We keep getting asked by schools and small teaching labs for a magnetic stirrer hotplate with a thermometer stand. Students stir and warm water-based solutions in beakers up to 1 litre (105 mm across, 145 mm tall) and watch a 150 mm glass thermometer while they do it. We'd plan on 20,000 a year. It has to drive the usual 25 x 8 mm coated stir bar, steplessly up to at least 1,500 rpm, and get a full litre of water boiling. Speed of heating matters less, because ten of them must share one 20 A, 110 V circuit, so stay under 220 W each. It takes a standard mains cord (IEC 60320 C14 inlet), and the body and plate must be earthed.

Students will forget it. Left on empty, the plate must hold itself below 300 °C, and if that control fails, something separate must shut the heat off for good before 400 °C. The body should stay under 70 °C in a 25 °C room. A full beaker weighs 13 N; allow 20 N anywhere on the plate. Things will get spilled on it, and it's wiped down cold with 70% ethanol.

The stand should take thermometers with 6 to 8 mm stems, need no more than 15 N to push one in, and survive a 5 N knock downwards where the thermometer is held, anywhere over the plate. Benches are crowded: 140 mm wide, 280 mm deep and 360 mm high at most, not counting whatever reaches out over the plate. Keep it under 2 kg, and let the stand come apart so that nothing in the carton is longer than 260 mm.

The designer's answer:

**A magnet has to see through a heater**

Stirring and heating want the same place. The magnets should sit close under the bar, but the heater and its insulation lie between them. So I start with the stack under the plate, keep it thin, and make every layer of it non-magnetic.

The power is nearly settled by the circuit. Ten units on 110 V and 20 A leave 220 W each, so I give the heater 180 W and keep the rest for the motor and tolerance. Warming a litre by 80 K takes 335 kJ, or 31 minutes at 180 W with no losses. The real time will be a good deal longer.

For the plate I weigh a cast aluminium block with a tubular element against a thin drawn pan with a flat mica element. A 120 mm square block 10 mm thick weighs 120 x 120 x 10 x 0.0027 = 390 g and puts the magnets nearly 6 mm further from the bar. The pan is 1.2 mm aluminium, weighs about 70 g, and wins. At 120 mm square with a 4 mm edge radius it has 112 mm of flat, enough for the 105 mm beaker.

The element is nichrome wire, 0.3 mm thick and 4.23 m long, wound through slots in a mica card. At 1.12 Ω mm²/m hot that is 67 Ω, and 110² / 67 = 180 W. A mica sheet covers each side. Under it lie a 1 mm aluminium pressure plate and a ceramic fibre felt pad, 4 mm thick and squeezed to 3 mm by a stainless tray. The pad is both spring and insulation; I estimate it presses with 50 N, to be tested. The tray's tabs take four screws through the pan's skirt, so the hot plate is one unit.

The magnets' tops run 3.2 mm below the tray and 11.5 mm below the plate's surface. They are samarium cobalt discs, 15 x 8 mm and rated to 300 °C, because they live next to the hot tray. They stand 14 mm either side of the axis, opposite poles up. I estimate 3.7 N mm of coupling at the bar against 1 N mm of drag. At 2,000 rpm each 11.9 g magnet pulls outwards with 0.0119 x 0.014 x 209² = 7.3 N, so pegs raised from the carrier hold them as well as the cement.

I consider a belt from a motor at one side. It would allow a lower body, but the mains inlet's flange is 34 mm tall and needs most of that wall anyway. So a 12 V DC motor, 36 mm across and 30 mm long, hangs under the deck and turns the magnets directly. The hub's blind bore seats on the shaft's end, which sets the magnets' height without a gauge.

**Keeping the heat out of the body**

The hot plate stands on four posts. Each is an M3 stainless stud in the tray, with one steatite spacer above an aluminium heat shield and one below. The spacers are only 7 mm across, to conduct little. The shield's underside stays bright, so it radiates little onto the housing.

For a load of 20 N at a corner of the plate, the nearest post carries 20/4 x (1 + 60/38 + 60/38) = 21 N in compression. The farthest is pulled with 11 N, which its stud and nut take, so the ceramic is never in tension.

The housing could be moulded plastic, folded steel or die-cast aluminium. Plastic sits badly this close to a 250 °C plate and cannot be earthed. Folded steel would need a welded or pressed-in part for every boss. Die-cast A380 with 2.5 mm walls gives bosses, sloped panel and inlet notch in one shot, and 20,000 a year carries the die. It asks for draft, even walls and one slide for the switch window. Powder coat stands the ethanol.

I don't seal the deck against spills. The pan's skirt sheds them at the deck's edges, and every hole in the deck has a lip 4 mm high. A ridge in front of the plate keeps them off the controls, so they run off at the sides and back. There they would reach the mains inlet and the switch, so a drip rail is glued to the wall above each. It is a gutter 55 mm long that stands out 12 mm and empties beyond both ends of what it covers. The inlet could have a hood and the switch a sealing boot instead, but one profile serves both places and leaves the rocker free.

**Two knobs and two guards**

The left knob sets the motor's pulse width and the right one the firing angle of a triac. The mains and the 12 V circuits have a board each. The heat knob sets power, not temperature. Closed-loop control would need a probe in the liquid, and the student already has a thermometer there.

Two bimetal switches in series with the heater are pressed by springs against the pan itself. A thermostat opens at 250 °C and resets. A separate cut-out opens at 330 °C and stays open. The heater leaves a bay for each.

**A stand that fits the carton**

A litre beaker's rim stands 86 + 145 = 231 mm above the bench, and the arm must clear it, so the rod has to reach well above that. One rod would be 314 mm long, too long for the carton. I split it into two stainless halves, 10 mm thick, joined by an M6 thread.

A glass-fibre nylon holder on the rear wall takes the foot in a socket and a ring. A wedge in the foot's slot stops the rod from turning, and the rod lifts out. A rod screwed into the deck would need a longer body, since the plate leaves only about 3 mm of deck behind it.

A brass cross clamp with two thumb screws carries a 6 mm arm, and a spring-steel clip holds the thermometer. A silicone collar with a 5 mm bore lies loose in the carton. The user stretches it onto the thermometer's stem, so that it sits on the clip. Like the beaker it goes with the user's glass, and the model leaves it out. Over the plate's far corner, 5 N acts 166 mm from the rod. The weakest section is the 4.6 mm relief behind the M6 stud: 830 / 9.56 = 87 MPa, less than half the 190 MPa or so at which 303 stainless begins to yield.

**Making and building it**

Pan, tray, shield, cover, bracket, carrier and pressure plate are press work. Mica, felt and films are die cut. Holder, knobs and thumb heads are injection moulded. The drip rails are extruded in ABS and cut to length. Spacers, bush and beads are pressed and fired. Rods, arm, clamp and hub are turned. I buy the motor, 12 V supply, inlet with fuse drawer, rocker switch, potentiometers, bimetal switches, magnets, stem collar and fasteners.

The hot plate is stacked upside down in its pan, closed by the tray, wired, and set on the housing with nuts from below. The motor with its rotor follows from below, passing the 52 mm opening with 1.8 mm to spare all round. Then come boards, panel film and knobs; supply, inlet, switch, drip rails and holder; the rest of the wiring; cover and feet. The user assembles the stand.

**Check against the brief**

- Stirring, 1,500 rpm: the motor runs 3,000 rpm unloaded and is trimmed to 2,000. Drag from eddy currents in the aluminium, and the coupling, are to be tested.
- Boiling a litre: to be tested. With an open beaker the margin over losses is thin, so the losses at 100 °C must be worked out before release. If 180 W doesn't cover them, the heater must take more of the 220 W.
- Under 220 W: met, 180 W plus about 10 W for the motor.
- C14 inlet: met. Earthing: met by design; housing, cover, pan, tray and shield each have an earth lead.
- Empty plate below 300 °C, cut-out before 400 °C: the switches are set at 250 and 330 °C. Spots away from them run hotter, so both are to be tested.
- Body under 70 °C: I estimate just under 60 °C on average. The hottest spot is to be tested.
- 20 N on the plate: the posts bear it easily, as 21 N is 0.7 MPa in a spacer and steatite takes hundreds in compression. The 1 mm tray reaches about 20 mm beyond them to the pan's screws, so its bending under a load at the corner is to be tested.
- Spills and ethanol: lips, coating and drip rails are provided. A spill large enough to overfill a rail, and a wet cloth or finger on the switch, are to be tested. So is ethanol on the pressed-on ABS knobs, since it can crack ABS under strain.
- Stems of 6 to 8 mm, 15 N: I estimate 6.5 N for a dry 6 mm stem and 11.4 N for 8 mm; to be tested.
- 5 N knock: met by the stand, 87 MPa in the rod's weakest section against 190. By friction alone the thermometer would slide in its clip at under 1 N when wet, by my estimate. The tight silicone collar on the stem stops it at the clip, before glass meets the spinning bar; the collar's grip when wet is to be tested at 5 N. A student who leaves the collar off has only the friction. That stays open: the clip needs a stop that can't be left off, or the buyer must agree to a loose collar.
- Size: met at 133 x 252 x 324 mm without the arm, against 140 x 280 x 360. Missed in use: with the clip over the plate's centre, 116 mm of arm sticks out behind the rod and makes it about 325 mm deep and 150 mm wide. The arm must be clamped by its rear end and the clip slide along it, which costs a sliding holder. How that holder locks on the 6 mm arm, and whether it turns there under the 5 N knock, has still to be worked out.
- Mass: met, about 1.5 kg of the 2 kg allowed.
- Carton: met. The longest piece is the body with its holder, 232 mm against 260.

The pan's skirt is as hot as the plate and within reach. It stays bare, as on other laboratory hotplates, so a hot-surface warning is printed along the top edge of the panel film, 17 mm in front of the skirt and facing the student. Whether that is enough for schools, or the skirt needs a guard, has still to be asked of the buyer. I accept one weak spot: the cross clamp suits only its own 10 mm rod, not 12 mm laboratory ones.

The clip's sliding holder is not in the model that follows yet. It holds up the release.

design.py (build123d, millimetres) builds the pieces and their assembly, and ends with product, the parts list, where each made piece names the folder of its shop programs. Its other words: bodies: what moves as one, the first standing still; joins: how the copies of a body hold; joints: a tree, each at 0 in the pose drawn; after: joints that move first; holds_by: the pair that keeps a setting, or hand, or load; loose: taken away before the rest moves; stops: copies that meet at the end of a range; followers: pushed along until they touch; springs: their two ends; cables: drawn only; order: each copy with the way it comes from, and how far; show: about six seconds of the product at work; comes_out: pulls right out; prop: only held or worked on; in_place: wound, tied or threaded where it sits; limbs: a latch, tab or flap that bends as part of its piece; carries: the load of its use; yearly: how many are made in a year; spec: the ratings, loads, sizes and flows of such a product; turn: leaves its place by turning. Part 1 of 2:

FILE: design.py
"""Magnetic stirrer hotplate with stand: 1 L, 110 V, 180 W, 0 to 2000 rpm. The controls face +y."""
from math import acos, cos, degrees, radians, sin, tan

from build123d import *


# Housing
WIDTH, REAR, FRONT, RIM, DECK = 122, -65, 135, 3, 55
CORNER, EDGE, DRAFT = 6, 3, 2
BOW, BOW_X, BOW_BLEND = 6, 38, 30
RIDGE_FOOT, RIDGE_Y, RIDGE_R = 59, 66, 5
SLOPE, KNOB_Y, KNOB_Z, KNOB_X = 30, 101.5, 42.5, 33
LAMP_V, PIPE_D, PIPE_L = (4, 16), 3, 12.7
SEAT_W, SEAT_DEPTH, SEAT_DRAFT = 29, 1.5, 1
INLET_X, INLET_Z, INLET_PITCH, NOTCH_W, NOTCH_TOP = 25.5, 24, 36, 28, 40
ROCKER_Y, ROCKER_Z, ROCKER_WINDOW = -32.5, 19.5, (19.4, 13.2)
RAIL, RAIL_LIP, RAIL_T, RAIL_Y, RAIL_Z = (55, 9, 12), 4.5, 1.5, -30, 42  # gutters that lead spills past the inlet and the switch
WALL, BOSS_D, BOSS_DRAFT, BOSS_Z = 2.5, 6.5, 1.2, 45
OPENING, LIP = 52, 4  # for the rotor; every hole in the deck has a lip that stands higher than a puddle
BRACKET_SCREWS = [(0, -33), (0, 33)]
SUPPLY_X, SUPPLY_PITCH = 42, 52
EARTH_AT = (-32, -18)
OVERLAY_W, OVERLAY_TOP, OVERLAY_FOOT, OVERLAY_T = 106, 28, -33, 0.25
OVERLAY_HOLES = [(14, [(-KNOB_X, 0), (KNOB_X, 0)]), (PIPE_D + 0.2, [(0, v) for v in LAMP_V])]
LABEL, LABEL_Y, LABEL_Z, LABEL_T = (51, 30), -23, 32, 0.1

# Bottom cover and feet
COVER_Z, COVER_T, COVER_W, COVER_REAR, COVER_FRONT = 5, 1, 116, -60.5, 132
VENT, VENTS = (28, 3), [(x, y) for x in (-32, 0, 32) for y in range(-24, 57, 10)]
FEET = [(x, y) for x in (-50, 50) for y in (-52, 122)]
FOOT_D, FOOT_WEB, COVER_STUD_AT = 14, 1.7, (-8, -48)
EYELET_D, EYELET_L, EYELET_FLANGE = 4.4, 1.4, (7, 0.5)  # takes the screw's force past the rubber

# Hot plate, from the top down
PAN, PAN_TOP, SKIRT, PAN_CORNER, PAN_EDGE, PAN_T = 120, 86, 17, 11, 4, 1.2
SKIRT_SCREW_Y, SKIRT_SCREW_Z, SKIRT_HOLE = 30, 73.5, 3.4
LAYER, LAYER_R = 112, 7  # upper mica, pressure plate, pad and tray
CARD, LOWER_MICA = 115, 116  # the pan's rounded edge centres them
MICA_T, PLATE_T, TRAY_T = 0.5, 1, 1
PAD_T, PAD_SQUEEZE = 4, 1  # ceramic fibre felt, drawn free: the spring that holds the heater to the pan with about 50 N
WIRE_D, TURNS, WIRE_PITCH = 0.3, 46, 1.8  # 4.2 m of nichrome wire: 67 ohms hot, 180 W at 110 V
WOUND, WOUND_SHORT, BAY = 104, 56, 24  # the turns are short between the sensors' bays
WIRE_SLOT = (1.5, 2.5)  # one in the card's edge for each turn
LEADS, TERMINAL_D, TERMINAL_L, TERMINAL_HEAD = [(-46, 22), (46, -22)], 3, 7, 5
CEILING = PAN_TOP - PAN_T
CARD_Z = CEILING - 2 * MICA_T - WIRE_D
MICA_Z = CARD_Z - WIRE_D - MICA_T
PLATE_Z = MICA_Z - PLATE_T
TRAY_TOP = PLATE_Z - PAD_T + PAD_SQUEEZE
TAB_W, TAB_R, TAB_DROP, TAB_PLAY, COLLAR_H = 12, 1, 9, 0.15, 1.1  # each tab has a drawn collar, tapped M3
SENSORS, SENSOR_D, SENSOR_L, SENSOR_RIM = [(0, 42), (0, -42)], 15, 11, (18, 0.6)  # thermostat and cut-out, against the pan
SPRING_D, SPRING_WIRE, SPRING_FREE, SPRING_L = 17.6, 1, 12, CEILING - SENSOR_RIM[1] - TRAY_TOP  # 6 N on each sensor's rim
PAN_EARTH_AT, PAN_EARTH = (-48, 46), (7, 10)  # a tapped stud, welded under the pan
BUSH_AT, BUSH_HOLE, BEAD_HOLE, STUD_AT, SHIELD_STUD_AT = (-43, 4), 12, 8, (-46, -22), (-30, -20)
SHIELD, SHIELD_Z, SHIELD_T = 114, 63, 1
POSTS, POST_STUD, POST_Z = [(x, y) for x in (-38, 38) for y in (-38, 38)], 30, 54  # M3 studs in the tray line up spacers and shield
SPACER_D, SPACER_BORE, POST_BOSS = 7, 3.5, 12  # slender, to keep the plate's heat from the housing

# Drive
BRACKET, BRACKET_T, MOTOR_PITCH = (36, 78, 6), 1.5, 25
MOTOR_D, MOTOR_L, MOTOR_Z, SHAFT_D, SHAFT_OUT, SHAFT_FLAT = 36, 30, BOSS_Z - BRACKET_T, 3.17, 20, 1.2
HUB_D, HUB_L, HUB_BORE, SET_SCREW_Z = 11, 12, 3.2, 5
HUB_DEPTH, HUB_PILOT = 10.5, (2.8, 11.2)  # the bore's floor sits on the shaft's end and sets the magnets' height
HUB_Z = MOTOR_Z + SHAFT_OUT - HUB_DEPTH
SPIGOT_D, STAKE_D, STAKE_H = 6, 7.4, 0.7
CARRIER, CARRIER_T, MAGNET, MAGNET_X = (46, 20, 3), 1.5, (15, 8), 14  # opposite poles up: 3.7 N mm at the bar against 1 of drag
PEG_D, PEG_H, PEGS = 3, 0.9, [(x, y) for x in (-20, 20) for y in (-7, 7)]  # keep the magnets from flying out
BAR_L, BAR_D, BAR_RING = 25, 8, 9.2

# Knobs, and the boards behind them: their x is the product's, their y runs up the slope, their parts face down
KNOB_D, KNOB_H, KNOB_SKIRT, KNOB_GAP, KNOB_FLUTES, KNOB_TURN = 21, 17, (23.5, 3.5), 1, 8, 300
POT_SHAFT, POT_KNURL, POT_TIP = 6, 8, 16  # 6 mm split shaft with 18 teeth, in an M7 x 0.75 bush
KNOB_BORE = 5.75  # the teeth bite into it
POT_PINS = [(5, -10), (0, -10), (-5, -10), (-4, 6), (4, 6)]  # three for the track, two for the switch
LAMP_PINS = [(-1.27, 0), (1.27, 0)]
BOARD_T, BOARD_DEPTH, POT_STANDOFF = 1.6, 18, 3  # shoulders on its pins hold each potentiometer's can clear of the copper
HEAT_BOARD = [(-50, -22), (5, -22), (5, 8.5), (-7, 8.5), (-7, 34), (-50, 34)]
SPEED_BOARD = [(8, -22), (50, -22), (50, 34), (-4, 34), (-4, 11.5), (8, 11.5)]
BOARD_SCREWS = [(-45, 29), (45, 29)]
MAINS_PADS = [(-13 - 7.5 * n, 28) for n in range(4)]  # screw terminals: heater return, neutral, heater, live
TRIAC_AT, TRIAC_PINS = (-14.6, 15.5), [(-2.54, -2), (0, 2), (2.54, -2)]  # legs staggered for 2.5 between their pads
TRIAC_BODY, TRIAC_TAB, TRIAC_STANDOFF = (10, 4.5, 9.2), (10, 1.3, 15.5), 4  # TO-220
SINK, SINK_T, SINK_STANDOFF = (14.5, 12.7, 19), 0.6, 3  # sheds the triac's 1.3 W
MOTOR_PADS = [(35 - 4.8 * n, 29) for n in range(4)]  # 12 V, 0 V, motor, motor
TRIMMER_AT, TRIMMER_HOLE = (46, -8), 4.5  # its screw, at the side away from the mains

# Inside the mains switch: the rocker's sprung plunger rides over the fulcrum of a see-saw blade
ROCKER_THROW, ROCKER_PIN, ROCKER_STEM = 24, (2, 11.8), (4.6, 10.2, 7)
PLUNGER_D, PLUNGER_L, CLICK_WIRE, CLICK_COILS, CLICK_FREE, CLICK_L = 3, 4.5, 0.4, 7, 9, 5.7
BLADE, BLADE_DEPTH, BLADE_TILT, BLADE_RIB, CONTACT_X = (11, 4, 0.5), 8.5, 15, 1.4, 4.5
PLUNGER_REACH = (BLADE_DEPTH * cos(radians(BLADE_TILT)) - BLADE[2] - PLUNGER_D / 2) / cos(radians(ROCKER_THROW / 2 + BLADE_TILT))  # to its tip's centre

# Stand
ROD_X, ROD_Y, ROD_D, LOWER_ROD, UPPER_ROD, CHAMFER = -23.5, -83, 10, 162, 152, 0.3
ROD_STUD, ROD_SLOT, FOOT_CHAMFER = 10, (3, 4), 1.2  # M6 joint and slotted foot
HOLDER_FLANK, HOLDER_NOSE, HOLDER_Z, HOLDER_WINDOW, HOLDER_BACK = 15, 7.5, (7, 55), (18, 45.5), 10
HOLDER_SCREWS_Z = (23, 40.5)
HOLDER_WALL, SOCKET_Z, RING_BORE, RING_LEAD, SOCKET_BORE = 2.5, 9.5, 10.25, 0.8, 10.2
KEY_H, KEY_TOP, KEY_ROOT = 3, 2.2, ROD_SLOT[0] + 0.06  # a wedge on which the rod's slot seats without play
CLAMP_D, CLAMP_L, CLAMP_ROD, CLAMP_ARM, CLAMP_Z, CLAMP_PLAY = 16, 35, 10.5, 25, 261, 0.2
THUMB_D, THUMB_H, THUMB_HUB, THUMB_FACE, THUMB_FLUTES = 26, 10, (13, 4), 20, 20
BOLT_L, BOLT_PITCH, BOLT_SUNK = 16, 0.8, 3.5  # M5 bolt, its head this far above the thumb head's rim
ARM_D, ARM_L, ARM_REACH = 6, 184, 130
CLIP_W, CLIP_T, CLIP_R, CLIP_JAW_R = 11, 0.35, 1.6, 4
CLIP_PATH = [(0, 8.5), (12.5, 1.2), (16.5, 2.8), (20.5, 1.2), (26, 4.2)]  # one jaw: heel, neck, seat, lip, and a tip flared to catch an 8 mm stem
CLIP_SPREAD, JAW_X, JAW_Y = 2.4, 2, 7  # degrees by which the thermometer holds each jaw open, and the jaw's root
THERMOMETER_D, THERMOMETER_L, THERMOMETER_X, THERMOMETER_DROP, THERMOMETER_OUT = 6, 150, 17.1, 95, 14  # the user's, in the jaws' seat

TAP_DRILL, WASHER_T = {3: 2.5, 4: 3.3, 5: 4.2, 6: 5}, 0.5
UP, DOWN = (Align.CENTER, Align.CENTER, Align.MIN), (Align.CENTER, Align.CENTER, Align.MAX)
PANEL = Plane((0, KNOB_Y, KNOB_Z), (-1, 0, 0), (0, sin(radians(SLOPE)), cos(radians(SLOPE))))
BOARD = PANEL.location * Pos(0, 0, -BOARD_DEPTH) * Rot(0, 180, 0)
LEAN = tan(radians(DRAFT))
INLET = Pos(INLET_X, REAR + (INLET_Z - RIM) * LEAN, INLET_Z) * Rot(90 - DRAFT, 0, 0)
SEAT = Pos(ROD_X, REAR + SEAT_DEPTH, RIM) * Rot(90 - SEAT_DRAFT, 0, 0)
SUPPLY_SCREWS = [(SUPPLY_X, s * SUPPLY_PITCH / 2) for s in (-1, 1)]
SKIRT_SCREWS = [Pos(s * PAN / 2, y, SKIRT_SCREW_Z) * Rot(0, s * 90, 0) for s in (-1, 1) for y in (-SKIRT_SCREW_Y, SKIRT_SCREW_Y)]
HOLDER_SCREWS = [Pos(ROD_X, REAR + SEAT_DEPTH - HOLDER_BACK, z) * Rot(90, 0, 0) for z in HOLDER_SCREWS_Z]
INLET_SCREWS = [INLET * Pos(s * INLET_PITCH / 2, 0) for s in (-1, 1)]


def on_side(side, y, z):
    """A place on the left (-1) or right (1) wall, z pointing out."""
    return Pos(side * (WIDTH / 2 - (z - RIM) * LEAN), y, z) * Rot(0, 0, side * 90) * Rot(90 - DRAFT, 0, 0)


def from_below(points, z):
    return [Pos(x, y, z) * Rot(180, 0, 0) for x, y in points]


ROCKER = on_side(-1, ROCKER_Y, ROCKER_Z)
RAILS = [INLET * Pos(0, RAIL_Z - INLET_Z), on_side(-1, RAIL_Y, RAIL_Z)]
STEM, FULCRUM = Rot(0, -ROCKER_THROW / 2, 0), Pos(0, 0, -BLADE_DEPTH)
PLUNGER = STEM * Pos(0, 0, PLUNGER_L - PLUNGER_D / 2 - PLUNGER_REACH)
# The deck's cored holes: lip, bore, places
DECK_HOLES = [(OPENING + 2 * WALL, OPENING, [(0, 0)]), (BUSH_HOLE + 2 * WALL, BUSH_HOLE, [BUSH_AT]), (POST_BOSS, SPACER_BORE, POSTS)]
# The housing's machined holes: mouths, size, drilled depth, tapped depth
HOUSING_HOLES = [
    (from_below(FEET, COVER_Z + COVER_T), 3, 10, 8),
    (from_below(BRACKET_SCREWS + SUPPLY_SCREWS, BOSS_Z), 3, 7.5, 5.5),
    (from_below([EARTH_AT], BOSS_Z - 3), 4, 10.5, 8.5),
    ([BOARD * Pos(p) for p in BOARD_SCREWS], 3, 7.5, 5.5),
    (INLET_SCREWS, 3, 9, 8),
    ([p * Pos(0, 0, -HOLDER_BACK) for p in HOLDER_SCREWS], 4, 11, 10),
    ([PANEL.location * Pos(x, 0) for x in (-KNOB_X, KNOB_X)], 7.5, 4, 0),
    ([PANEL.location * Pos(0, v) for v in LAMP_V], PIPE_D, 4, 0),
]


def bore(d, depth, thread=0):
    """A drilled hole down from z = 0, with the drill's point, tapped to the depth thread."""
    r = (TAP_DRILL[d] if thread else d) / 2
    with BuildPart(mode=Mode.PRIVATE) as hole:
        Cylinder(r, depth, align=DOWN)
        with Locations((0, 0, -depth)):
            Cone(0, r, 0.6 * r, align=DOWN)
        if thread:
            Cylinder(d / 2, thread, align=DOWN)
    return hole.part


def hull(inset, edge):
    """The housing's outer body, or with an inset the room inside it."""
    def panel_z(y):
        return KNOB_Z - (y - KNOB_Y) * tan(radians(SLOPE))

    with BuildPart(mode=Mode.PRIVATE) as body:
        with BuildSketch(Plane.XY.offset(RIM)) as plan:
            with BuildLine():
                Polyline((BOW_X, FRONT), (WIDTH / 2, FRONT), (WIDTH / 2, REAR), (-WIDTH / 2, REAR), (-WIDTH / 2, FRONT), (-BOW_X, FRONT))
                ThreePointArc((-BOW_X, FRONT), (0, FRONT + BOW), (BOW_X, FRONT))
            make_face()
            fillet([v for v in plan.vertices() if abs(v.X) > BOW_X + 1], CORNER)
            fillet([v for v in plan.vertices() if abs(abs(v.X) - BOW_X) < 0.1], BOW_BLEND)
            offset(amount=-inset)
        extrude(amount=DECK + 10, dir=(0, 0, 1), taper=DRAFT)
        with BuildSketch(Plane.YZ) as side:
            nose = FRONT + 3 * BOW
            Polygon((2 * REAR, -10), (nose, -10), (nose, panel_z(nose)), (RIDGE_Y, panel_z(RIDGE_Y)), (RIDGE_FOOT, DECK), (2 * REAR, DECK), align=None)
            fillet([v for v in side.vertices() if 0 < v.X < FRONT], RIDGE_R)
            offset(amount=-inset)
        extrude(amount=WIDTH, both=True, mode=Mode.INTERSECT)
        roof = [e for f in body.faces() if f.normal_at().Z > 0.3 for e in f.edges()]
        fillet([e for e in roof if sum(e.is_same(other) for other in roof) == 1], edge)
        with BuildSketch(Plane(SEAT).offset(-inset)):  # the rod holder's seat
            Rectangle(SEAT_W + 2 * inset, 3 * DECK)
        extrude(amount=6, taper=-20, mode=Mode.SUBTRACT)
    return body.part


def make_casting():
    """The housing as it leaves the die."""
    with BuildPart() as inside:  # bosses and ribs
        for points, z, d in ((FEET, COVER_Z + COVER_T, BOSS_D), (BRACKET_SCREWS + SUPPLY_SCREWS, BOSS_Z, BOSS_D),
                             ([EARTH_AT], BOSS_Z - 3, BOSS_D + 1.5)):
            with Locations(*[(x, y, z) for x, y in points]):
                Cone(d / 2, d / 2 + DECK * tan(radians(BOSS_DRAFT)), DECK, align=UP)
        with BuildSketch(Plane.XY.offset(COVER_Z + 3)):
            with Locations(*[(x * 1.15, y) for x, y in FEET]):
                Rectangle(15, 1.5)
        extrude(amount=DECK, taper=-1)
        with BuildSketch(Plane.XY.offset(HOLDER_WINDOW[0] - 1)):
            with Locations((ROD_X, REAR + 4)):
                RectangleRounded(8, 10, 2)
            with Locations(*[(p.position.X, REAR + 1.5) for p in INLET_SCREWS]):
                RectangleRounded(6, 10, 2)
        extrude(amount=DECK, taper=-1)
    with BuildPart() as board_bosses:
        with BuildSketch(Plane.XY.offset(BOSS_Z - 10)):
            with Locations(*[(c.X, c.Y + 2) for c in ((BOARD * Pos(p)).position for p in BOARD_SCREWS)]):
                SlotOverall(BOSS_D + 4, BOSS_D - 0.5, rotation=90)
        extrude(amount=DECK, taper=-BOSS_DRAFT)
        split(bisect_by=PANEL.offset(-BOARD_DEPTH))
    with BuildPart() as casting:
        add(hull(0, EDGE))
        add(hull(WALL, 1) - inside.part - board_bosses.part, mode=Mode.SUBTRACT)
        for d, hole, places in DECK_HOLES:
            with Locations(*[(x, y, DECK) for x, y in places]):
                Cone(d / 2, d / 2 - 0.3, LIP, align=UP)
            roots = casting.edges().filter_by(GeomType.CIRCLE).filter_by_position(Axis.Z, DECK - 0.1, DECK + 0.1)
            fillet(roots.filter_by(lambda e: abs(e.radius - d / 2) < 0.01), 1)
            with Locations(*[(x, y, DECK + LIP) for x, y in places]):
                Cone(hole / 2 + 0.4, hole / 2, LIP + WALL, align=DOWN, mode=Mode.SUBTRACT)
        with Locations(*[(x, y, POST_Z) for x, y in POSTS]):  # the nuts' seats
            Cone(4.6, 4.4, WALL, align=DOWN, mode=Mode.SUBTRACT)
        with BuildSketch(Plane.XZ.offset(-REAR)):
            with Locations((INLET_X, RIM)):
                Trapezoid(NOTCH_W + 1.4, NOTCH_TOP - RIM, 89, align=(Align.CENTER, Align.MIN))
        extrude(amount=-10, mode=Mode.SUBTRACT)
        with BuildSketch(Plane(ROCKER).offset(-WALL - 0.5)):
            RectangleRounded(*ROCKER_WINDOW, 0.5)
        extrude(amount=2 * WALL, dir=(-1, 0, 0), mode=Mode.SUBTRACT)
    return casting.part


def make_housing():
    with BuildPart() as housing:
        add(make_casting())
        for mouths, d, depth, thread in HOUSING_HOLES:
            hole = bore(d, depth, thread)
            with Locations(*mouths):
                add(hole, mode=Mode.SUBTRACT)
    return housing.part


def trimmer_hole():
    """Where the trimmer's axis meets the cover."""
    at = (BOARD * Pos(TRIMMER_AT)).position
    return at.X, round(at.Y - (at.Z - COVER_Z) * tan(radians(SLOPE)))


def bowed(width, straight, front, rise):
    """An outline from y = straight to y = front, where it follows the housing's bowed nose."""
    x, out = BOW_X - 2, 1 if front > straight else -1
    with BuildSketch(mode=Mode.PRIVATE) as outline:
        with BuildLine():
            Polyline((x, front), (width / 2, front), (width / 2, straight), (-width / 2, straight), (-width / 2, front), (-x, front))
            ThreePointArc((-x, front), (0, front + out * rise), (x, front))
        make_face()
        fillet([v for v in outline.vertices() if abs(v.X) > x + 1], 4)
        fillet([v for v in outline.vertices() if abs(abs(v.X) - x) < 0.1], BOW_BLEND)
    return outline.sketch


def make_cover():
    with BuildPart() as cover:
        with BuildSketch():
            add(bowed(COVER_W, COVER_REAR, COVER_FRONT, BOW))
            with Locations(*VENTS):
                SlotOverall(*VENT, mode=Mode.SUBTRACT)
            with Locations(*FEET):
                Circle(1.7, mode=Mode.SUBTRACT)
            with Locations(trimmer_hole()):
                Circle(TRIMMER_HOLE / 2, mode=Mode.SUBTRACT)
            with Locations(COVER_STUD_AT):
                Circle(2, mode=Mode.SUBTRACT)
        extrude(amount=COVER_T, dir=(0, 0, 1))
    return cover.part


def make_foot():
    with BuildPart() as foot:
        Cone(FOOT_D / 2 - 0.7, FOOT_D / 2, COVER_Z, align=UP)
        fillet(foot.edges().group_by(Axis.Z)[0], 1)
        Cone(3.9, 3.7, COVER_Z - FOOT_WEB, align=UP, mode=Mode.SUBTRACT)
        Hole(EYELET_D / 2)
    return foot.part


def make_overlay():
    with BuildPart() as overlay:
        with BuildSketch():
            add(bowed(OVERLAY_W, OVERLAY_TOP, OVERLAY_FOOT, BOW + 1))
            for d, places in OVERLAY_HOLES:
                with Locations(*places):
                    Circle(d / 2, mode=Mode.SUBTRACT)
        extrude(amount=OVERLAY_T, dir=(0, 0, 1))
    return overlay.part


def make_label():
    with BuildPart() as label:
        with BuildSketch():
            RectangleRounded(*LABEL, 1.5)
        extrude(amount=LABEL_T)
    return label.part


def make_drip_rail():
    """A gutter, open at both ends; z = 0 is the wall, y = 0 its underside."""
    (length, height, reach), t = RAIL, RAIL_T
    with BuildPart() as rail:
        with BuildSketch(Plane.YZ):
            Polygon((0, 0), (height, 0), (height, t), (t, t), (t, reach - t), (RAIL_LIP, reach - t), (RAIL_LIP, reach), (0, reach), align=None)
        extrude(amount=length / 2, both=True)
    return rail.part


def make_knob():
    skirt_d, skirt_h = KNOB_SKIRT
    ceiling = POT_TIP - KNOB_GAP
    with BuildPart() as knob:
        with BuildSketch(Plane.XY.offset(skirt_h)):
            Circle(KNOB_D / 2)
            with PolarLocations(KNOB_D / 2 + 5.4, KNOB_FLUTES, 180 / KNOB_FLUTES):
                Circle(6, mode=Mode.SUBTRACT)
        with BuildSketch(Plane.XY.offset(KNOB_H)):
            Circle(KNOB_D / 2 - 0.6)
            with PolarLocations(KNOB_D / 2 + 4.8, KNOB_FLUTES, 180 / KNOB_FLUTES):
                Circle(6, mode=Mode.SUBTRACT)
        loft(ruled=True)
        Cone(skirt_d / 2, skirt_d / 2 - 0.2, skirt_h, align=UP)
        fillet(knob.edges().filter_by(GeomType.CIRCLE).filter_by(lambda e: e.radius > KNOB_D / 2 + 0.5).sort_by(Axis.Z)[-1], 1)
        with BuildSketch(Plane.XZ) as hollow:  # cored round the shaft's boss, and over the nut
            Polygon((0, 0), (9, 0), (8.8, 1.5), (7.6, 3), (7.1, ceiling), (4.4, ceiling), (4.2, 4), (0, 4), align=None)
            fillet(hollow.vertices().group_by(Axis.Y)[-1], 0.6)
        revolve(mode=Mode.SUBTRACT)
        Cone(KNOB_BORE / 2 + 0.14, KNOB_BORE / 2, ceiling, align=UP, mode=Mode.SUBTRACT)
        r = KNOB_D / 2
        with Locations((0, -r + 2, KNOB_H)):  # the pointer, engraved over the top and down the side
            Box(0.7, 8, 0.7, rotation=(0, 45, 0), mode=Mode.SUBTRACT)
        with Locations(Pos(0, -r, skirt_h) * Rot(-2.5, 0, 0) * Rot(0, 0, 45)):
            Box(0.7, 0.7, KNOB_H, align=UP, mode=Mode.SUBTRACT)
    return knob.part


def pan_body(inset):
    with BuildPart(mode=Mode.PRIVATE) as body:
        with BuildSketch():
            RectangleRounded(PAN - 2 * inset, PAN - 2 * inset, PAN_CORNER - inset)
        extrude(amount=SKIRT - inset)
        fillet(body.edges().group_by(Axis.Z)[-1], PAN_EDGE - inset)
    return body.part


def make_pan():
    with BuildPart() as pan:
        add(pan_body(0))
        add(pan_body(PAN_T), mode=Mode.SUBTRACT)
        with BuildSketch(Plane.YZ), Locations((0, SKIRT_SCREW_Z - PAN_TOP + SKIRT)), GridLocations(2 * SKIRT_SCREW_Y, 0, 2, 1):
            Circle(SKIRT_HOLE / 2)
        extrude(amount=PAN, both=True, mode=Mode.SUBTRACT)
    return pan.part


def square(size):
    """Length, width and corner radius of a sheet that follows the pan's outline."""
    return size, size, LAYER_R + (size - LAYER) / 2


def layer(thickness, holes, size=LAYER):
    """A square sheet of the hot plate's stack; holes: (diameter, places)."""
    with BuildPart(mode=Mode.PRIVATE) as sheet:
        with BuildSketch():
            RectangleRounded(*square(size))
            for d, places in holes:
                with Locations(*places):
                    Circle(d / 2, mode=Mode.SUBTRACT)
        extrude(amount=thickness)
    return sheet.part


PAN_EARTH_HOLE = (PAN_EARTH[0] + 0.6, [PAN_EARTH_AT])
STACK_HOLES = [(SENSOR_RIM[0] + 0.6, SENSORS), PAN_EARTH_HOLE]
CARD_HOLES = [(TERMINAL_D, LEADS), PAN_EARTH_HOLE]
MICA_HOLES = [(TERMINAL_D + 0.4, LEADS), *STACK_HOLES]
PLATE_HOLES = [(TERMINAL_D + 9, LEADS), *STACK_HOLES]  # 4.5 of creepage from the terminals, and 3 with all play taken up
TRAY_HOLES = [(BEAD_HOLE, LEADS), (3, POSTS), (4, [STUD_AT]), (SENSOR_D + 0.4, SENSORS), PAN_EARTH_HOLE]
SHIELD_HOLES = [(OPENING, [(0, 0)]), (SPACER_BORE, POSTS), (BUSH_HOLE, [BUSH_AT]), (4, [SHIELD_STUD_AT])]
BRACKET_HOLES = [(13.2, [(0, 0)]), (3.4, [*BRACKET_SCREWS, (-MOTOR_PITCH / 2, 0), (MOTOR_PITCH / 2, 0)])]
TAB_X = PAN / 2 - PAN_T - TAB_PLAY
TURN_R, HOOK_R = (MICA_T + WIRE_D) / 2, (TERMINAL_HEAD + WIRE_D) / 2


def make_upper_mica():
    return layer(MICA_T, STACK_HOLES)


def make_lower_mica():
    return layer(MICA_T, MICA_HOLES, LOWER_MICA)


def wire_slots():
    """The floors of the card's slots, at its rear and its front edge in turn."""
    xs = [WIRE_PITCH * (k - (TURNS - 1) / 2) for k in range(TURNS)]
    return [(x, (WOUND_SHORT if abs(x) < BAY / 2 else WOUND) / (2 if k % 2 else -2)) for k, x in enumerate(xs)]


def card_teeth():
    """The card's toothed rear edge, with a sensor's bay; turned half round it is the front edge."""
    slots, w, depth = wire_slots()[::2], WIRE_SLOT[0] / 2, WIRE_SLOT[1]
    tips = [-CARD / 2, *(min(a[1], b[1]) - depth for a, b in zip(slots, slots[1:])), -CARD / 2]
    return [p for (x, y), left, right in zip(slots, tips, tips[1:]) for p in ((x - w, left), (x - w, y), (x + w, y), (x + w, right))]


def make_heater_card():
    with BuildPart() as card:
        add(layer(MICA_T, CARD_HOLES, CARD))
        with BuildSketch(), PolarLocations(0, 2):
            Polygon(*card_teeth(), align=None)
        extrude(amount=MICA_T, both=True, mode=Mode.SUBTRACT)
    return card.part


def wire_runs():
    """Start and end of each straight run, over the card and under it in turn, from one terminal's head to the other's."""
    def off_head(lead, turn):
        centre = Vector(*lead, MICA_T / 2)
        return centre + HOOK_R * (turn - centre).normalized().rotate(Axis.Z, degrees(acos(HOOK_R / (turn - centre).length)))

    turns = [Vector(x, y + (TURN_R if y > 0 else -TURN_R), MICA_T / 2) for x, y in wire_slots()]
    corners, runs = [off_head(LEADS[0], turns[0]), *turns, off_head(LEADS[1], turns[-1])], []
    for k, (a, b) in enumerate(zip(corners, corners[1:])):
        along, face = (b - a).normalized() * TURN_R, Vector(0, 0, -TURN_R if k % 2 else TURN_R)
        runs.append((a + face + along * (k > 0), b + face - along * (k < TURNS)))
    return runs


def make_heater_winding():
    """Drawn tight through the card's slots, each end hooked half round its terminal."""
    runs = wire_runs()
    with BuildPart() as winding:
        with BuildLine():
            for (a, b), (c, d) in zip(runs, runs[1:]):
                corner = b + (b - a).normalized() * TURN_R + Vector(0, 0, MICA_T / 2 - b.Z)
                Line(a, b)
                TangentArc(b, corner, tangent=b - a)
                TangentArc(c, corner, tangent=c - d)
            Line(c, d)
            for lead, (end, start) in zip(LEADS, (runs[0], runs[-1][::-1])):
                hook = TangentArc(end, Vector(*lead, end.Z) * 2 - end, tangent=end - start)
        with BuildSketch(Plane(hook @ 1, z_dir=hook % 1)):
            Circle(WIRE_D / 2)
        sweep()
    return winding.part


def make_pressure_plate():
    return layer(PLATE_T, PLATE_HOLES)


def make_pad():
    return layer(PAD_T, PLATE_HOLES)


def make_sensor_spring():
    return make_ring(SPRING_D, SPRING_D - 2 * SPRING_WIRE, SPRING_L)


def make_tray():  # its top face is z = 0
    with BuildPart() as tray:
        with BuildSketch(Plane.XZ) as section:
            Rectangle(2 * TAB_X, TAB_DROP, align=(Align.CENTER, Align.MAX))
            with Locations((0, -TRAY_T)):
                Rectangle(2 * (TAB_X - TRAY_T), TAB_DROP, align=(Align.CENTER, Align.MAX), mode=Mode.SUBTRACT)
            fillet(section.vertices().group_by(Axis.Y)[-2], TAB_R)
            fillet(section.vertices().group_by(Axis.Y)[-1], TAB_R + TRAY_T)
        extrude(amount=SKIRT_SCREW_Y + TAB_W / 2, both=True)
        Box(PAN, 2 * SKIRT_SCREW_Y - TAB_W, PAN, mode=Mode.SUBTRACT)
        Box(LAYER, LAYER, PAN, mode=Mode.SUBTRACT)
        with Locations((0, 0, -TRAY_T)):
            add(layer(TRAY_T, TRAY_HOLES))
        with Locations(*[Pos(0, 0, -TRAY_TOP) * p * Pos(0, 0, TAB_X - PAN / 2) for p in SKIRT_SCREWS]):
            Cylinder((3 + TRAY_T) / 2, TRAY_T + COLLAR_H, align=DOWN)
            Cylinder(1.5, TRAY_T + COLLAR_H, align=DOWN, mode=Mode.SUBTRACT)
    return tray.part


def make_shield():
    return layer(SHIELD_T, SHIELD_HOLES, SHIELD)


def spacer(height):
    with BuildPart() as tube:
        Cylinder(SPACER_D / 2, height, align=UP)
        chamfer(tube.edges().filter_by(GeomType.CIRCLE), 0.3)
        Hole(SPACER_BORE / 2)
    return tube.part


def make_lower_spacer():
    return spacer(SHIELD_Z - DECK - LIP)


def make_upper_spacer():
    return spacer(TRAY_TOP - TRAY_T - SHIELD_Z - SHIELD_T)


def bushing(hole, gap, below, above):
    """Lines a hole, with its collar caught in the gap above that wall."""
    with BuildPart() as bush:
        with Locations((0, 0, -below)):
            Cylinder(hole / 2 - 0.2, below + gap + above, align=UP)
        Cylinder(hole / 2 + 1.2, gap - 0.4, align=UP)
        Hole(hole / 2 - 2)
        chamfer(bush.edges().filter_by(GeomType.CIRCLE).group_by(SortBy.RADIUS)[0], 0.4)
    return bush.part


def make_lead_bush():  # through deck and shield
    return bushing(BUSH_HOLE, SHIELD_Z - DECK - LIP, LIP + WALL + 0.5, SHIELD_T + 1)


def make_lead_bead():  # shrouds a heater terminal, from the lower mica down through the tray
    return bushing(BEAD_HOLE, MICA_Z - TRAY_TOP, TRAY_T + 4, -0.4)


def make_motor_bracket():
    with BuildPart() as bracket:
        with BuildSketch():
            RectangleRounded(*BRACKET)
            for d, places in BRACKET_HOLES:
                with Locations(*places):
                    Circle(d / 2, mode=Mode.SUBTRACT)
        extrude(amount=BRACKET_T)
    return bracket.part


def make_hub(head=(STAKE_D, STAKE_H)):
    with BuildPart() as hub:
        Cylinder(HUB_D / 2, HUB_L, align=UP)
        Cylinder(SPIGOT_D / 2, HUB_L + CARRIER_T, align=UP)
        with Locations((0, 0, HUB_L + CARRIER_T)):
            Cylinder(head[0] / 2, head[1], align=UP)
        with Locations(Rot(180, 0, 0)):
            add(bore(*HUB_PILOT), mode=Mode.SUBTRACT)
            Cylinder(HUB_BORE / 2, HUB_DEPTH, align=DOWN, mode=Mode.SUBTRACT)
        with Locations(Pos(0, 0, SET_SCREW_Z) * Rot(90, 0, 0)):
            Cylinder(1.5, HUB_D, align=UP, mode=Mode.SUBTRACT)
    return hub.part


def make_carrier():
    with BuildPart() as carrier:
        with BuildSketch():
            RectangleRounded(*CARRIER)
            Circle(SPIGOT_D / 2 + 0.03, mode=Mode.SUBTRACT)
        extrude(amount=CARRIER_T)
        with Locations(*PEGS):
            Cylinder(PEG_D / 2, CARRIER_T + PEG_H, align=UP)
            Cylinder(PEG_D / 2, PEG_H, align=UP, mode=Mode.SUBTRACT)
    return carrier.part


def bare_board(outline, screw, pot_x, lamp_v, pads):
    with BuildPart() as board:
        with BuildSketch():
            Polygon(*outline, align=None)
            with Locations(screw):
                Circle(1.6, mode=Mode.SUBTRACT)
            with Locations((pot_x, 0)), Locations(*POT_PINS):
                Circle(0.65, mode=Mode.SUBTRACT)
            with Locations((0, lamp_v)), Locations(*LAMP_PINS):
                Circle(0.45, mode=Mode.SUBTRACT)
            with Locations(*pads):
                Circle(0.65, mode=Mode.SUBTRACT)
        extrude(amount=BOARD_T)
    return board.part


def make_heat_board():
    legs = [(TRIAC_AT[0] + x, TRIAC_AT[1] + y) for x, y in TRIAC_PINS]
    return bare_board(HEAT_BOARD, BOARD_SCREWS[0], -KNOB_X, LAMP_V[0], MAINS_PADS + legs)


def make_speed_board():
    return bare_board(SPEED_BOARD, BOARD_SCREWS[1], KNOB_X, LAMP_V[1], MOTOR_PADS)


def make_holder():
    """About the rod's axis, at its height in the product."""
    back, (foot, top), (sill, lintel), w = REAR + SEAT_DEPTH - ROD_Y, HOLDER_Z, HOLDER_WINDOW, HOLDER_WALL
    face = back - HOLDER_BACK
    with BuildSketch() as plan:
        x, y = HOLDER_NOSE * cos(radians(HOLDER_FLANK)), -HOLDER_NOSE * sin(radians(HOLDER_FLANK))
        far = (x + (back + 2 * w - y) * tan(radians(HOLDER_FLANK)), back + 2 * w)
        with BuildLine():
            ThreePointArc((-x, y), (0, -HOLDER_NOSE), (x, y))
            Polyline((x, y), far, (-far[0], far[1]), (-x, y))
        make_face()
    with BuildSketch() as inner:
        offset(plan.sketch, -w)
        Rectangle(4 * HOLDER_NOSE, 2 * HOLDER_NOSE, mode=Mode.SUBTRACT)

    def along_y(low, high, y):
        """A slab between two heights that narrows from the back to y, for draft."""
        d = (back + 3 - y) * tan(radians(1))
        with BuildPart(mode=Mode.PRIVATE) as slab:
            with BuildSketch(Plane.YZ):
                Polygon((y, low + d), (back + 3, low), (back + 3, high), (y, high - d), align=None)
            extrude(amount=SEAT_W, both=True)
        return slab.part

    with BuildPart() as pocket:  # cored from the back
        add(along_y(foot + w, top - w - 0.5, face + w))
        add(along_y(foot + w, sill - w, 0))
        add(along_y(lintel + w - 0.5, top - w - 0.5, 0))
        extrude(inner.sketch, top, dir=(0, 0, 1), mode=Mode.INTERSECT)
        with Locations(*[Pos(0, face, z) * Rot(-90, 0, 0) for z in HOLDER_SCREWS_Z]):
            Cone(4.4, 4.1, HOLDER_BACK + 3, align=UP, mode=Mode.SUBTRACT)
    with BuildPart() as holder:
        extrude(plan.sketch, top, dir=(0, 0, 1))
        with BuildSketch(Plane.YZ):
            d, n = 0.5, -HOLDER_NOSE - 1
            Polygon((n, foot + d), (back + 2, foot), (back + 2, top), (n, top - d), (n, lintel + d), (face, lintel), (face, sill), (n, sill - d), align=None)
        extrude(amount=SEAT_W, both=True, mode=Mode.INTERSECT)
        ends = holder.faces().sort_by(Axis.Z)
        fillet([e for f in (ends[0], ends[-1]) for e in f.edges() if e.center().Y < back], 1)
        split(bisect_by=Plane(Pos(-ROD_X, -ROD_Y) * SEAT))
        add(pocket.part, mode=Mode.SUBTRACT)
        with Locations(*[Pos(0, face, z) * Rot(-90, 0, 0) for z in HOLDER_SCREWS_Z]):
            Cone(2.15, 2.35, HOLDER_BACK + 3, align=UP, mode=Mode.SUBTRACT)
        with Locations((0, 0, sill)):
            Cylinder(RING_BORE / 2, top, align=UP, mode=Mode.SUBTRACT)
        with Locations((0, 0, top - d - RING_LEAD)):
            Cone(RING_BORE / 2, RING_BORE / 2 + 2 * RING_LEAD, 2 * RING_LEAD, align=UP, mode=Mode.SUBTRACT)
        with Locations((0, 0, SOCKET_Z)):
            Cylinder(SOCKET_BORE / 2, sill, align=UP, mode=Mode.SUBTRACT)
        with BuildSketch(Plane.YZ), Locations((0, SOCKET_Z)):
            Polygon((-KEY_ROOT / 2, 0), (KEY_ROOT / 2, 0), (KEY_TOP / 2, KEY_H), (-KEY_TOP / 2, KEY_H), align=None)
        extrude(amount=ROD_D / 2 + 0.5, both=True)
    return holder.part


def bar(d, length, foot=CHAMFER):
    with BuildPart(mode=Mode.PRIVATE) as rod:
        Cylinder(d / 2, length, align=UP)
        chamfer(rod.edges().sort_by(Axis.Z)[-1], CHAMFER)
        chamfer(rod.edges().sort_by(Axis.Z)[0], foot)
    return rod.part


def make_lower_rod():
    with BuildPart() as rod:
        add(bar(ROD_D, LOWER_ROD, FOOT_CHAMFER))
        Box(2 * ROD_D, ROD_SLOT[0], 2 * ROD_SLOT[1], mode=Mode.SUBTRACT)
        with Locations((0, 0, LOWER_ROD)):
            add(bore(6, ROD_STUD + 5, ROD_STUD + 2), mode=Mode.SUBTRACT)
    return rod.part


def make_upper_rod():
    with BuildPart() as rod:
        Cylinder(3, ROD_STUD, align=DOWN)
        chamfer(rod.edges().sort_by(Axis.Z)[0], 0.7)
        Box(ROD_D, ROD_D, 2, align=DOWN, mode=Mode.SUBTRACT)
        Cylinder(2.3, 2, align=DOWN)  # thread relief
        add(bar(ROD_D, UPPER_ROD))
    return rod.part


def make_clamp():
    """Along z, from the end that takes the rod's thumb screw."""
    with BuildPart() as clamp:
        add(bar(CLAMP_D, CLAMP_L))
        Cylinder(2.5, CLAMP_ROD, align=UP, mode=Mode.SUBTRACT)
        with Locations((0, 0, CLAMP_ARM)):
            Cylinder(2.5, CLAMP_L, align=UP, mode=Mode.SUBTRACT)
            Cylinder((ARM_D + CLAMP_PLAY) / 2, 2 * CLAMP_D, rotation=(0, 90, 0), mode=Mode.SUBTRACT)
        with Locations((0, 0, CLAMP_ROD)):
            Cylinder((ROD_D + CLAMP_PLAY) / 2, 2 * CLAMP_D, rotation=(90, 0, 0), mode=Mode.SUBTRACT)
    return clamp.part


def make_thumb_head():
    """Its open rim is z = 0."""
    r, roof, (hub_d, hub_h) = THUMB_D / 2, THUMB_H - 2.5, THUMB_HUB
    with BuildPart() as head:
        with BuildSketch(Plane.XZ) as section:
            Polygon((0, -hub_h), (hub_d / 2 - 0.3, -hub_h), (hub_d / 2, roof), (r - 2.6, roof), (r - 2.3, 0), (r, 0), (r - 0.2, THUMB_H - 1.7),
                    (r - 1.5, THUMB_H - 0.5), (THUMB_FACE / 2, THUMB_H - 0.5), (THUMB_FACE / 2 - 0.5, THUMB_H), (0, THUMB_H), align=None)
            fillet([v for v in section.vertices() if abs(v.Y - roof) < 0.01], 0.8)
        revolve()
        with PolarLocations(r + 3, THUMB_FLUTES, 180 / THUMB_FLUTES):
            Cone(3.45, 3.7, THUMB_H, align=UP, mode=Mode.SUBTRACT)
        with BuildSketch(Plane.XY.offset(2)):
            with PolarLocations(r - 4.5, 6):
                Rectangle(5.6, 1)
        extrude(amount=THUMB_H - 4, taper=-1)
        with Locations((0, 0, BOLT_SUNK)):
            add(make_thumb_bolt(), mode=Mode.SUBTRACT)
    return head.part


def make_arm():
    """Along z, the clip's end at the top."""
    with BuildPart() as arm:
        add(bar(ARM_D, ARM_L))
        with Locations((0, 0, ARM_L)):
            add(bore(3, 9, 7), mode=Mode.SUBTRACT)
    return arm.part


def clip_line():
    """The clip's middle line from tip to tip as it sits on the thermometer, and the inside radius at each corner."""
    heel = Vector(CLIP_PATH[0])
    spread = [heel + (Vector(point) - heel).rotate(Axis.Z, CLIP_SPREAD) for point in CLIP_PATH]
    jaw = [(p.X + CLIP_T / 2, p.Y) for p in spread]
    radii = [CLIP_R, CLIP_R, CLIP_JAW_R, CLIP_R]
    return [(x, -y) for x, y in reversed(jaw)] + jaw, radii[::-1] + radii


def make_clip():
    points, radii = clip_line()
    with BuildPart() as clip:
        with BuildSketch():
            with BuildLine() as line:
                Polyline(points)
                for point, r in zip(points[1:], radii):
                    fillet(line.vertices().sort_by_distance(point)[0], r + CLIP_T / 2)
            trace(line_width=CLIP_T)
        extrude(amount=CLIP_W / 2, both=True)
        Cylinder(1.6, 2, rotation=(0, 90, 0), mode=Mode.SUBTRACT)
    return clip.part


# Bought parts

def make_screw(d, length):
    """ISO 7045 pan head."""
    head_d, head_h = {3: (5.6, 2.4), 4: (8, 3.1)}[d]
    with BuildPart() as screw:
        Cylinder(head_d / 2, head_h, align=UP)
        fillet(screw.edges().sort_by(Axis.Z)[-1], head_h * 0.55)
        with Locations((0, 0, head_h)), PolarLocations(0, 2, angular_range=180):
            Box(d, d / 5, head_h, mode=Mode.SUBTRACT)
        Cylinder(d / 2, length, align=DOWN)
    return screw.part


def make_nut(d, flats, height):
    with BuildPart() as nut:
        with BuildSketch():
            RegularPolygon(flats / 2, 6, major_radius=False)
            Circle(d / 2, mode=Mode.SUBTRACT)
        extrude(amount=height)
    return nut.part


def flanged(d, length, flange, bore_d):
    """An eyelet: the flange on z = 0, the shank below it."""
    with BuildPart() as part:
        Cylinder(flange[0] / 2, flange[1], align=UP)
        Cylinder(d / 2, length, align=DOWN)
        Hole(bore_d / 2)
    return part.part


def make_thumb_bolt():
    """ISO 4017 M5."""
    with BuildPart(mode=Mode.PRIVATE) as bolt:
        with BuildSketch():
            RegularPolygon(4, 6, major_radius=False)
        extrude(amount=3.5)
        Cylinder(2.5, BOLT_L, align=DOWN)
    return bolt.part


def make_ring(d, bore_d, height, tail=0):
    """A washer, or with a tail a ring lug."""
    with BuildPart() as ring:
        Cylinder(d / 2, height, align=UP)
        if tail:
            Box(tail, 4, height, align=(Align.MIN, Align.CENTER, Align.MIN))
        Hole(bore_d / 2)
    return ring.part


INLET_TABS = {"L": (-7, -9, -24), "N": (7, 2, -24), "E": (0, 8, -24)}  # IEC 60320: from outside, earth up, live is on the left
ROCKER_TABS = [(-3.5, 0, -17), (3.5, 0, -17)]
MOTOR_TABS = [(x, 8, -MOTOR_L - 3) for x in (10, -10)]
SUPPLY_TABS = {"L": (-5, -17, -26), "N": (5, -17, -26), "+": (5, 17, -26), "-": (-5, 17, -26)}
SENSOR_LEADS = [(x, 0, -SENSOR_L - 3) for x in (-4.5, 4.5)]
DRAWER, DRAWER_Y = (24, 10.5, 18), -9.8

def make_inlet():
    """IEC 60320 C14 with a fuse drawer; z = 0 is the wall."""
    with BuildPart() as inlet:
        with BuildSketch() as flange:
            Polygon((24.5, 0), (14, 17), (-14, 17), (-24.5, 0), (-14, -17), (14, -17), align=None)
            fillet(flange.vertices(), 3)
            with GridLocations(INLET_PITCH, 0, 2, 1):
                Circle(1.7, mode=Mode.SUBTRACT)
        extrude(amount=2)
        with BuildSketch():
            RectangleRounded(29, 33, 2.5)
        extrude(amount=4)
        Box(27, 31, 17, align=DOWN)
        with BuildSketch(Plane.XY.offset(4)) as mouth, Locations((0, 5)):
            Rectangle(24.5, 16.5)
            chamfer(mouth.vertices().group_by(Axis.Y)[-1], 4.5)
        extrude(amount=-17, mode=Mode.SUBTRACT)
        for x, y, length in ((-7, 3, 12), (7, 3, 12), (0, 7, 15)):
            with Locations((x, y, -13)):
                Box(2, 4, length, align=UP)
        with Locations((0, DRAWER_Y, 4)):
            Box(DRAWER[0] + 0.4, DRAWER[1] + 0.4, DRAWER[2], align=DOWN, mode=Mode.SUBTRACT)
        with Locations(*INLET_TABS.values()):
            Box(0.8, 4.8, 7, align=UP)
    return inlet.part


def make_fuse_drawer():
    with BuildPart() as drawer:
        Box(*DRAWER, align=DOWN)
        with Locations((0, DRAWER[1] / 2)):
            Box(9, 3, 3, mode=Mode.SUBTRACT)
    return drawer.part


def make_switch():
    """Snap-in rocker switch 21 x 15, its barbs stepped for walls of 2.4, 2.7 and 3; z = 0 is the wall."""
    with BuildPart() as switch:
        Box(21, 15, 2, align=UP)
        with BuildSketch(Plane.XZ):
            side = [(9.5, -11), (9.5, -8), (10.4, -3), (10.1, -3), (10.1, -2.7), (9.7, -2.7), (9.7, -2.4), (9.4, -2.4), (9.4, 0)]
            Polygon(*side, *[(-x, z) for x, z in reversed(side)], align=None)
        extrude(amount=6.35, both=True)
        Box(17, ROCKER_STEM[1] + 0.2, 11, mode=Mode.SUBTRACT)
        Cylinder(ROCKER_PIN[0] / 2 + 0.03, ROCKER_PIN[1] + 0.2, rotation=(90, 0, 0), mode=Mode.SUBTRACT)
        with Locations(STEM, STEM.inverse()):  # its flanks stop the rocker's stem
            Box(ROCKER_STEM[0], ROCKER_STEM[1] + 0.2, ROCKER_STEM[2] + 0.8, align=DOWN, mode=Mode.SUBTRACT)
        Box(BLADE[0] + 1, BLADE[1] + 0.2, BLADE_DEPTH + 1.7, align=DOWN, mode=Mode.SUBTRACT)
        with Locations(FULCRUM * Pos(0, 0, -0.3)):  # the blade's cradle, one strip with the second tab
            Box(BLADE_RIB + 0.4, BLADE[1] + 0.2, 2, align=DOWN)
        with Locations(FULCRUM):
            Cylinder(BLADE_RIB / 2 + 0.02, BLADE[1] + 0.2, rotation=(90, 0, 0), mode=Mode.SUBTRACT)
        with Locations(*[FULCRUM * Rot(0, s * BLADE_TILT, 0) * Pos(s * CONTACT_X, 0) for s in (-1, 1)]):  # the first tab's contact, and the rest at off
            Cylinder(1, 1, align=DOWN)
        with Locations(*ROCKER_TABS):
            Box(0.8, 4.8, 6, align=UP)
    return switch.part


def make_rocker():
    with BuildPart() as rocker:
        with BuildSketch(Plane.XZ):
            Polygon((7.8, 1), (6, 5.2), (0, 3), (-7.8, 2.2), (-7, -2.5), (6.5, -2.5), align=None)
        extrude(amount=ROCKER_STEM[1] / 2, both=True)
        Cylinder(ROCKER_PIN[0] / 2, ROCKER_PIN[1], rotation=(90, 0, 0))
        with Locations(STEM):
            Box(*ROCKER_STEM, align=DOWN)
        with Locations(PLUNGER * Pos(0, 0, CLICK_L)):
            Cylinder(PLUNGER_D / 2 + 0.04, CLICK_L + PLUNGER_L, align=DOWN, mode=Mode.SUBTRACT)
    return rocker.part


def make_plunger():
    """Greased; z = 0 is the spring's seat."""
    with BuildPart() as plunger:
        with Locations((0, 0, PLUNGER_D / 2 - PLUNGER_L)):
            Cylinder(PLUNGER_D / 2, PLUNGER_L - PLUNGER_D / 2, align=UP)
            Sphere(PLUNGER_D / 2)
    return plunger.part


def make_contact_blade():
    """Rocks on the rib under its middle."""
    with BuildPart() as blade:
        Cylinder(BLADE_RIB / 2, BLADE[1], rotation=(90, 0, 0))
        split(bisect_by=Plane.XY, keep=Keep.BOTTOM)
        Box(*BLADE, align=UP)
    return blade.part


def make_pot():
    """16 mm potentiometer with a switch; z = 0 is the panel's face."""
    with BuildPart() as pot:
        with Locations((0, 0, -BOARD_DEPTH)):
            with Locations((0, 0, POT_STANDOFF)):
                Cylinder(8.5, BOARD_DEPTH - POT_STANDOFF - WALL, align=UP)
            with Locations((0, -7.5, POT_STANDOFF + 2)):
                Box(15, 8, 8, align=UP)
            with Locations(*POT_PINS):
                Cylinder(0.6, 7)
                Cylinder(1, POT_STANDOFF + 2, align=UP)
        with Locations((0, 0, -WALL)):
            Cylinder(3.5, 6.5, align=UP)
            Cylinder(POT_SHAFT / 2 + 0.03, 6.5, align=UP, mode=Mode.SUBTRACT)
    return pot.part


def make_pot_shaft():
    with BuildPart() as shaft:
        with Locations((0, 0, POT_TIP)):
            Cylinder(POT_SHAFT / 2, POT_TIP + WALL, align=DOWN)
            Box(1, POT_SHAFT, POT_KNURL, align=DOWN, mode=Mode.SUBTRACT)
            with PolarLocations(POT_SHAFT / 2 + 0.1, 18, 10):
                Box(0.6, 0.6, POT_KNURL, rotation=(0, 0, 45), align=DOWN, mode=Mode.SUBTRACT)
        with Locations((0, 0, POT_TIP - POT_KNURL)):  # the neck under the teeth
            Box(2 * POT_SHAFT, 2 * POT_SHAFT, 3, align=DOWN, mode=Mode.SUBTRACT)
            Cylinder(POT_SHAFT / 2 - 0.5, 3, align=DOWN)
    return shaft.part


def make_triac():
    """TO-220 with an insulated tab; z = 0 is the board's face."""
    with BuildPart() as triac:
        with Locations((0, TRIAC_BODY[1] / 2, TRIAC_STANDOFF)):
            for size in (TRIAC_BODY, TRIAC_TAB):
                Box(*size, align=(Align.CENTER, Align.MAX, Align.MIN))
        with Locations(*TRIAC_PINS):
            Cylinder(0.55, 2 * TRIAC_STANDOFF)
    return triac.part


def make_heat_sink():
    """A channel whose two fingers clip the triac's tab to its web; z = 0 is the board's face."""
    (width, depth, height), back = SINK, TRIAC_BODY[1] / 2
    with BuildPart() as sink:
        with BuildSketch(Plane.XY.offset(SINK_STANDOFF)):
            with Locations((0, back + SINK_T)):
                Rectangle(width, depth, align=(Align.CENTER, Align.MAX))
            with Locations((0, back)):
                Rectangle(width - 2 * SINK_T, depth, align=(Align.CENTER, Align.MAX), mode=Mode.SUBTRACT)
        extrude(amount=height)
        with BuildSketch(Plane.XY.offset(TRIAC_STANDOFF)), Locations((0, -back - SINK_T / 2)):
            Rectangle(width, SINK_T)
            Rectangle(TRIAC_BODY[0] / 2, SINK_T, mode=Mode.SUBTRACT)
        extrude(amount=TRIAC_BODY[2])
    return sink.part


def make_motor_shaft():
    with BuildPart() as shaft:
        Cylinder(SHAFT_D / 2, 2 * SHAFT_OUT)
        with Locations((0, -SHAFT_FLAT, 8)):
            Box(SHAFT_D, SHAFT_D, 20, align=(Align.CENTER, Align.MAX, Align.MIN), mode=Mode.SUBTRACT)
    return shaft.part


def make_lamp():
    """3 mm LED, standing on the board; z = 0 is the panel's face."""
    with BuildPart() as lamp:
        with Locations((0, 0, -BOARD_DEPTH)):
            Cylinder(1.5, 5.2, align=UP)
            fillet(lamp.edges().sort_by(Axis.Z)[-1], 1.4)
            Cylinder(1.9, 1, align=UP)
            with Locations(*LAMP_PINS):
                Cylinder(0.4, 3, align=DOWN)
    return lamp.part


def make_light_pipe():
    """Plugs the panel's hole and keeps the lamp 12 behind its face; z = 0 is under its head."""
    with BuildPart() as pipe:
        Cylinder(PIPE_D / 2 + 0.3, 0.6, align=UP)
        fillet(pipe.edges().sort_by(Axis.Z)[-1], 0.5)
        Cylinder(PIPE_D / 2 + 0.04, PIPE_L, align=DOWN)
    return pipe.part


def make_motor():
    with BuildPart() as motor:
        Cylinder(MOTOR_D / 2, MOTOR_L, align=DOWN)
        Cylinder(6.5, 3, align=UP)
        Cylinder(SHAFT_D / 2 + 0.02, 2 * SHAFT_OUT, mode=Mode.SUBTRACT)
        with GridLocations(MOTOR_PITCH, 0, 2, 1):
            Hole(1.5, 5)
        with Locations(*MOTOR_TABS):
            Box(0.5, 2.8, 3, align=UP)
    return motor.part


def make_supply():
    with BuildPart() as supply:
        Box(26, SUPPLY_PITCH - 8, 22, align=DOWN)
        Box(10, SUPPLY_PITCH + 8, 1.5, align=DOWN)
        with GridLocations(0, SUPPLY_PITCH, 1, 2):
            Hole(1.7)
        with Locations(*SUPPLY_TABS.values()):
            Box(0.8, 2.8, 4, align=UP)
    return supply.part


def make_sensor():
    """Half-inch bimetal disc switch with a rimmed cap, and sleeves over its terminals; z = 0 is its sensing face."""
    with BuildPart() as sensor:
        Cylinder(SENSOR_RIM[0] / 2, SENSOR_RIM[1], align=DOWN)
        Cylinder(SENSOR_D / 2, SENSOR_L, align=DOWN)
        with Locations(*SENSOR_LEADS):
            Cylinder(2, 3, align=UP)
    return sensor.part


def make_weld_stud():
    """ISO 13918 IT, tapped M4; z = 0 is its free end."""
    with BuildPart() as stud:
        Cylinder(PAN_EARTH[0] / 2, PAN_EARTH[1], align=DOWN)
        Hole(2, PAN_EARTH[1] - 2)
    return stud.part


def make_stir_bar():
    with BuildPart() as stir_bar:
        with BuildSketch(Plane.YZ):
            RegularPolygon(BAR_D / 2, 8, major_radius=False, rotation=22.5)
        extrude(amount=BAR_L / 2, both=True)
        with BuildSketch():
            RectangleRounded(BAR_L, BAR_D + 1, BAR_D / 2)
            split(bisect_by=Plane.XZ)
        revolve(axis=Axis.X, mode=Mode.INTERSECT)
        with BuildSketch(Plane.YZ):
            RegularPolygon(BAR_RING / 2, 8, major_radius=False, rotation=22.5)
        extrude(amount=0.9, both=True)
    return stir_bar.part


def make_thermometer():
    """z = 0 is the tip of its bulb."""
    with BuildPart() as thermometer:
        Cylinder(THERMOMETER_D / 2, THERMOMETER_L, align=UP)
        fillet(thermometer.edges().filter_by(GeomType.CIRCLE), 2.5)
    return thermometer.part


KNOBS = [PANEL.location * Pos(x, 0) for x in (-KNOB_X, KNOB_X)]  # stirring, heating
LAMPS = [PANEL.location * Pos(0, v) for v in LAMP_V]  # heat, power
THERMOSTAT, CUTOUT = (Pos(x, y, CEILING) for x, y in SENSORS)
MOTOR, SUPPLY, TRIAC = Pos(0, 0, MOTOR_Z), Pos(SUPPLY_X, 0, BOSS_Z), BOARD * Pos(*TRIAC_AT, BOARD_T)
EARTHS = [Pos(*EARTH_AT, BOSS_Z - 3) * Rot(180, 0, 0), Pos(*PAN_EARTH_AT, CEILING - PAN_EARTH[1]) * Rot(180, 0, 90),  # housing, pan
          Pos(*STUD_AT, TRAY_TOP - TRAY_T) * Rot(180, 0, -90), Pos(*SHIELD_STUD_AT, SHIELD_Z + SHIELD_T) * Rot(0, 0, 135),  # tray, shield
          Pos(*COVER_STUD_AT, COVER_Z + COVER_T)]  # cover
CARRIER_Z = HUB_Z + HUB_L
JOINT_Z = SOCKET_Z + LOWER_ROD
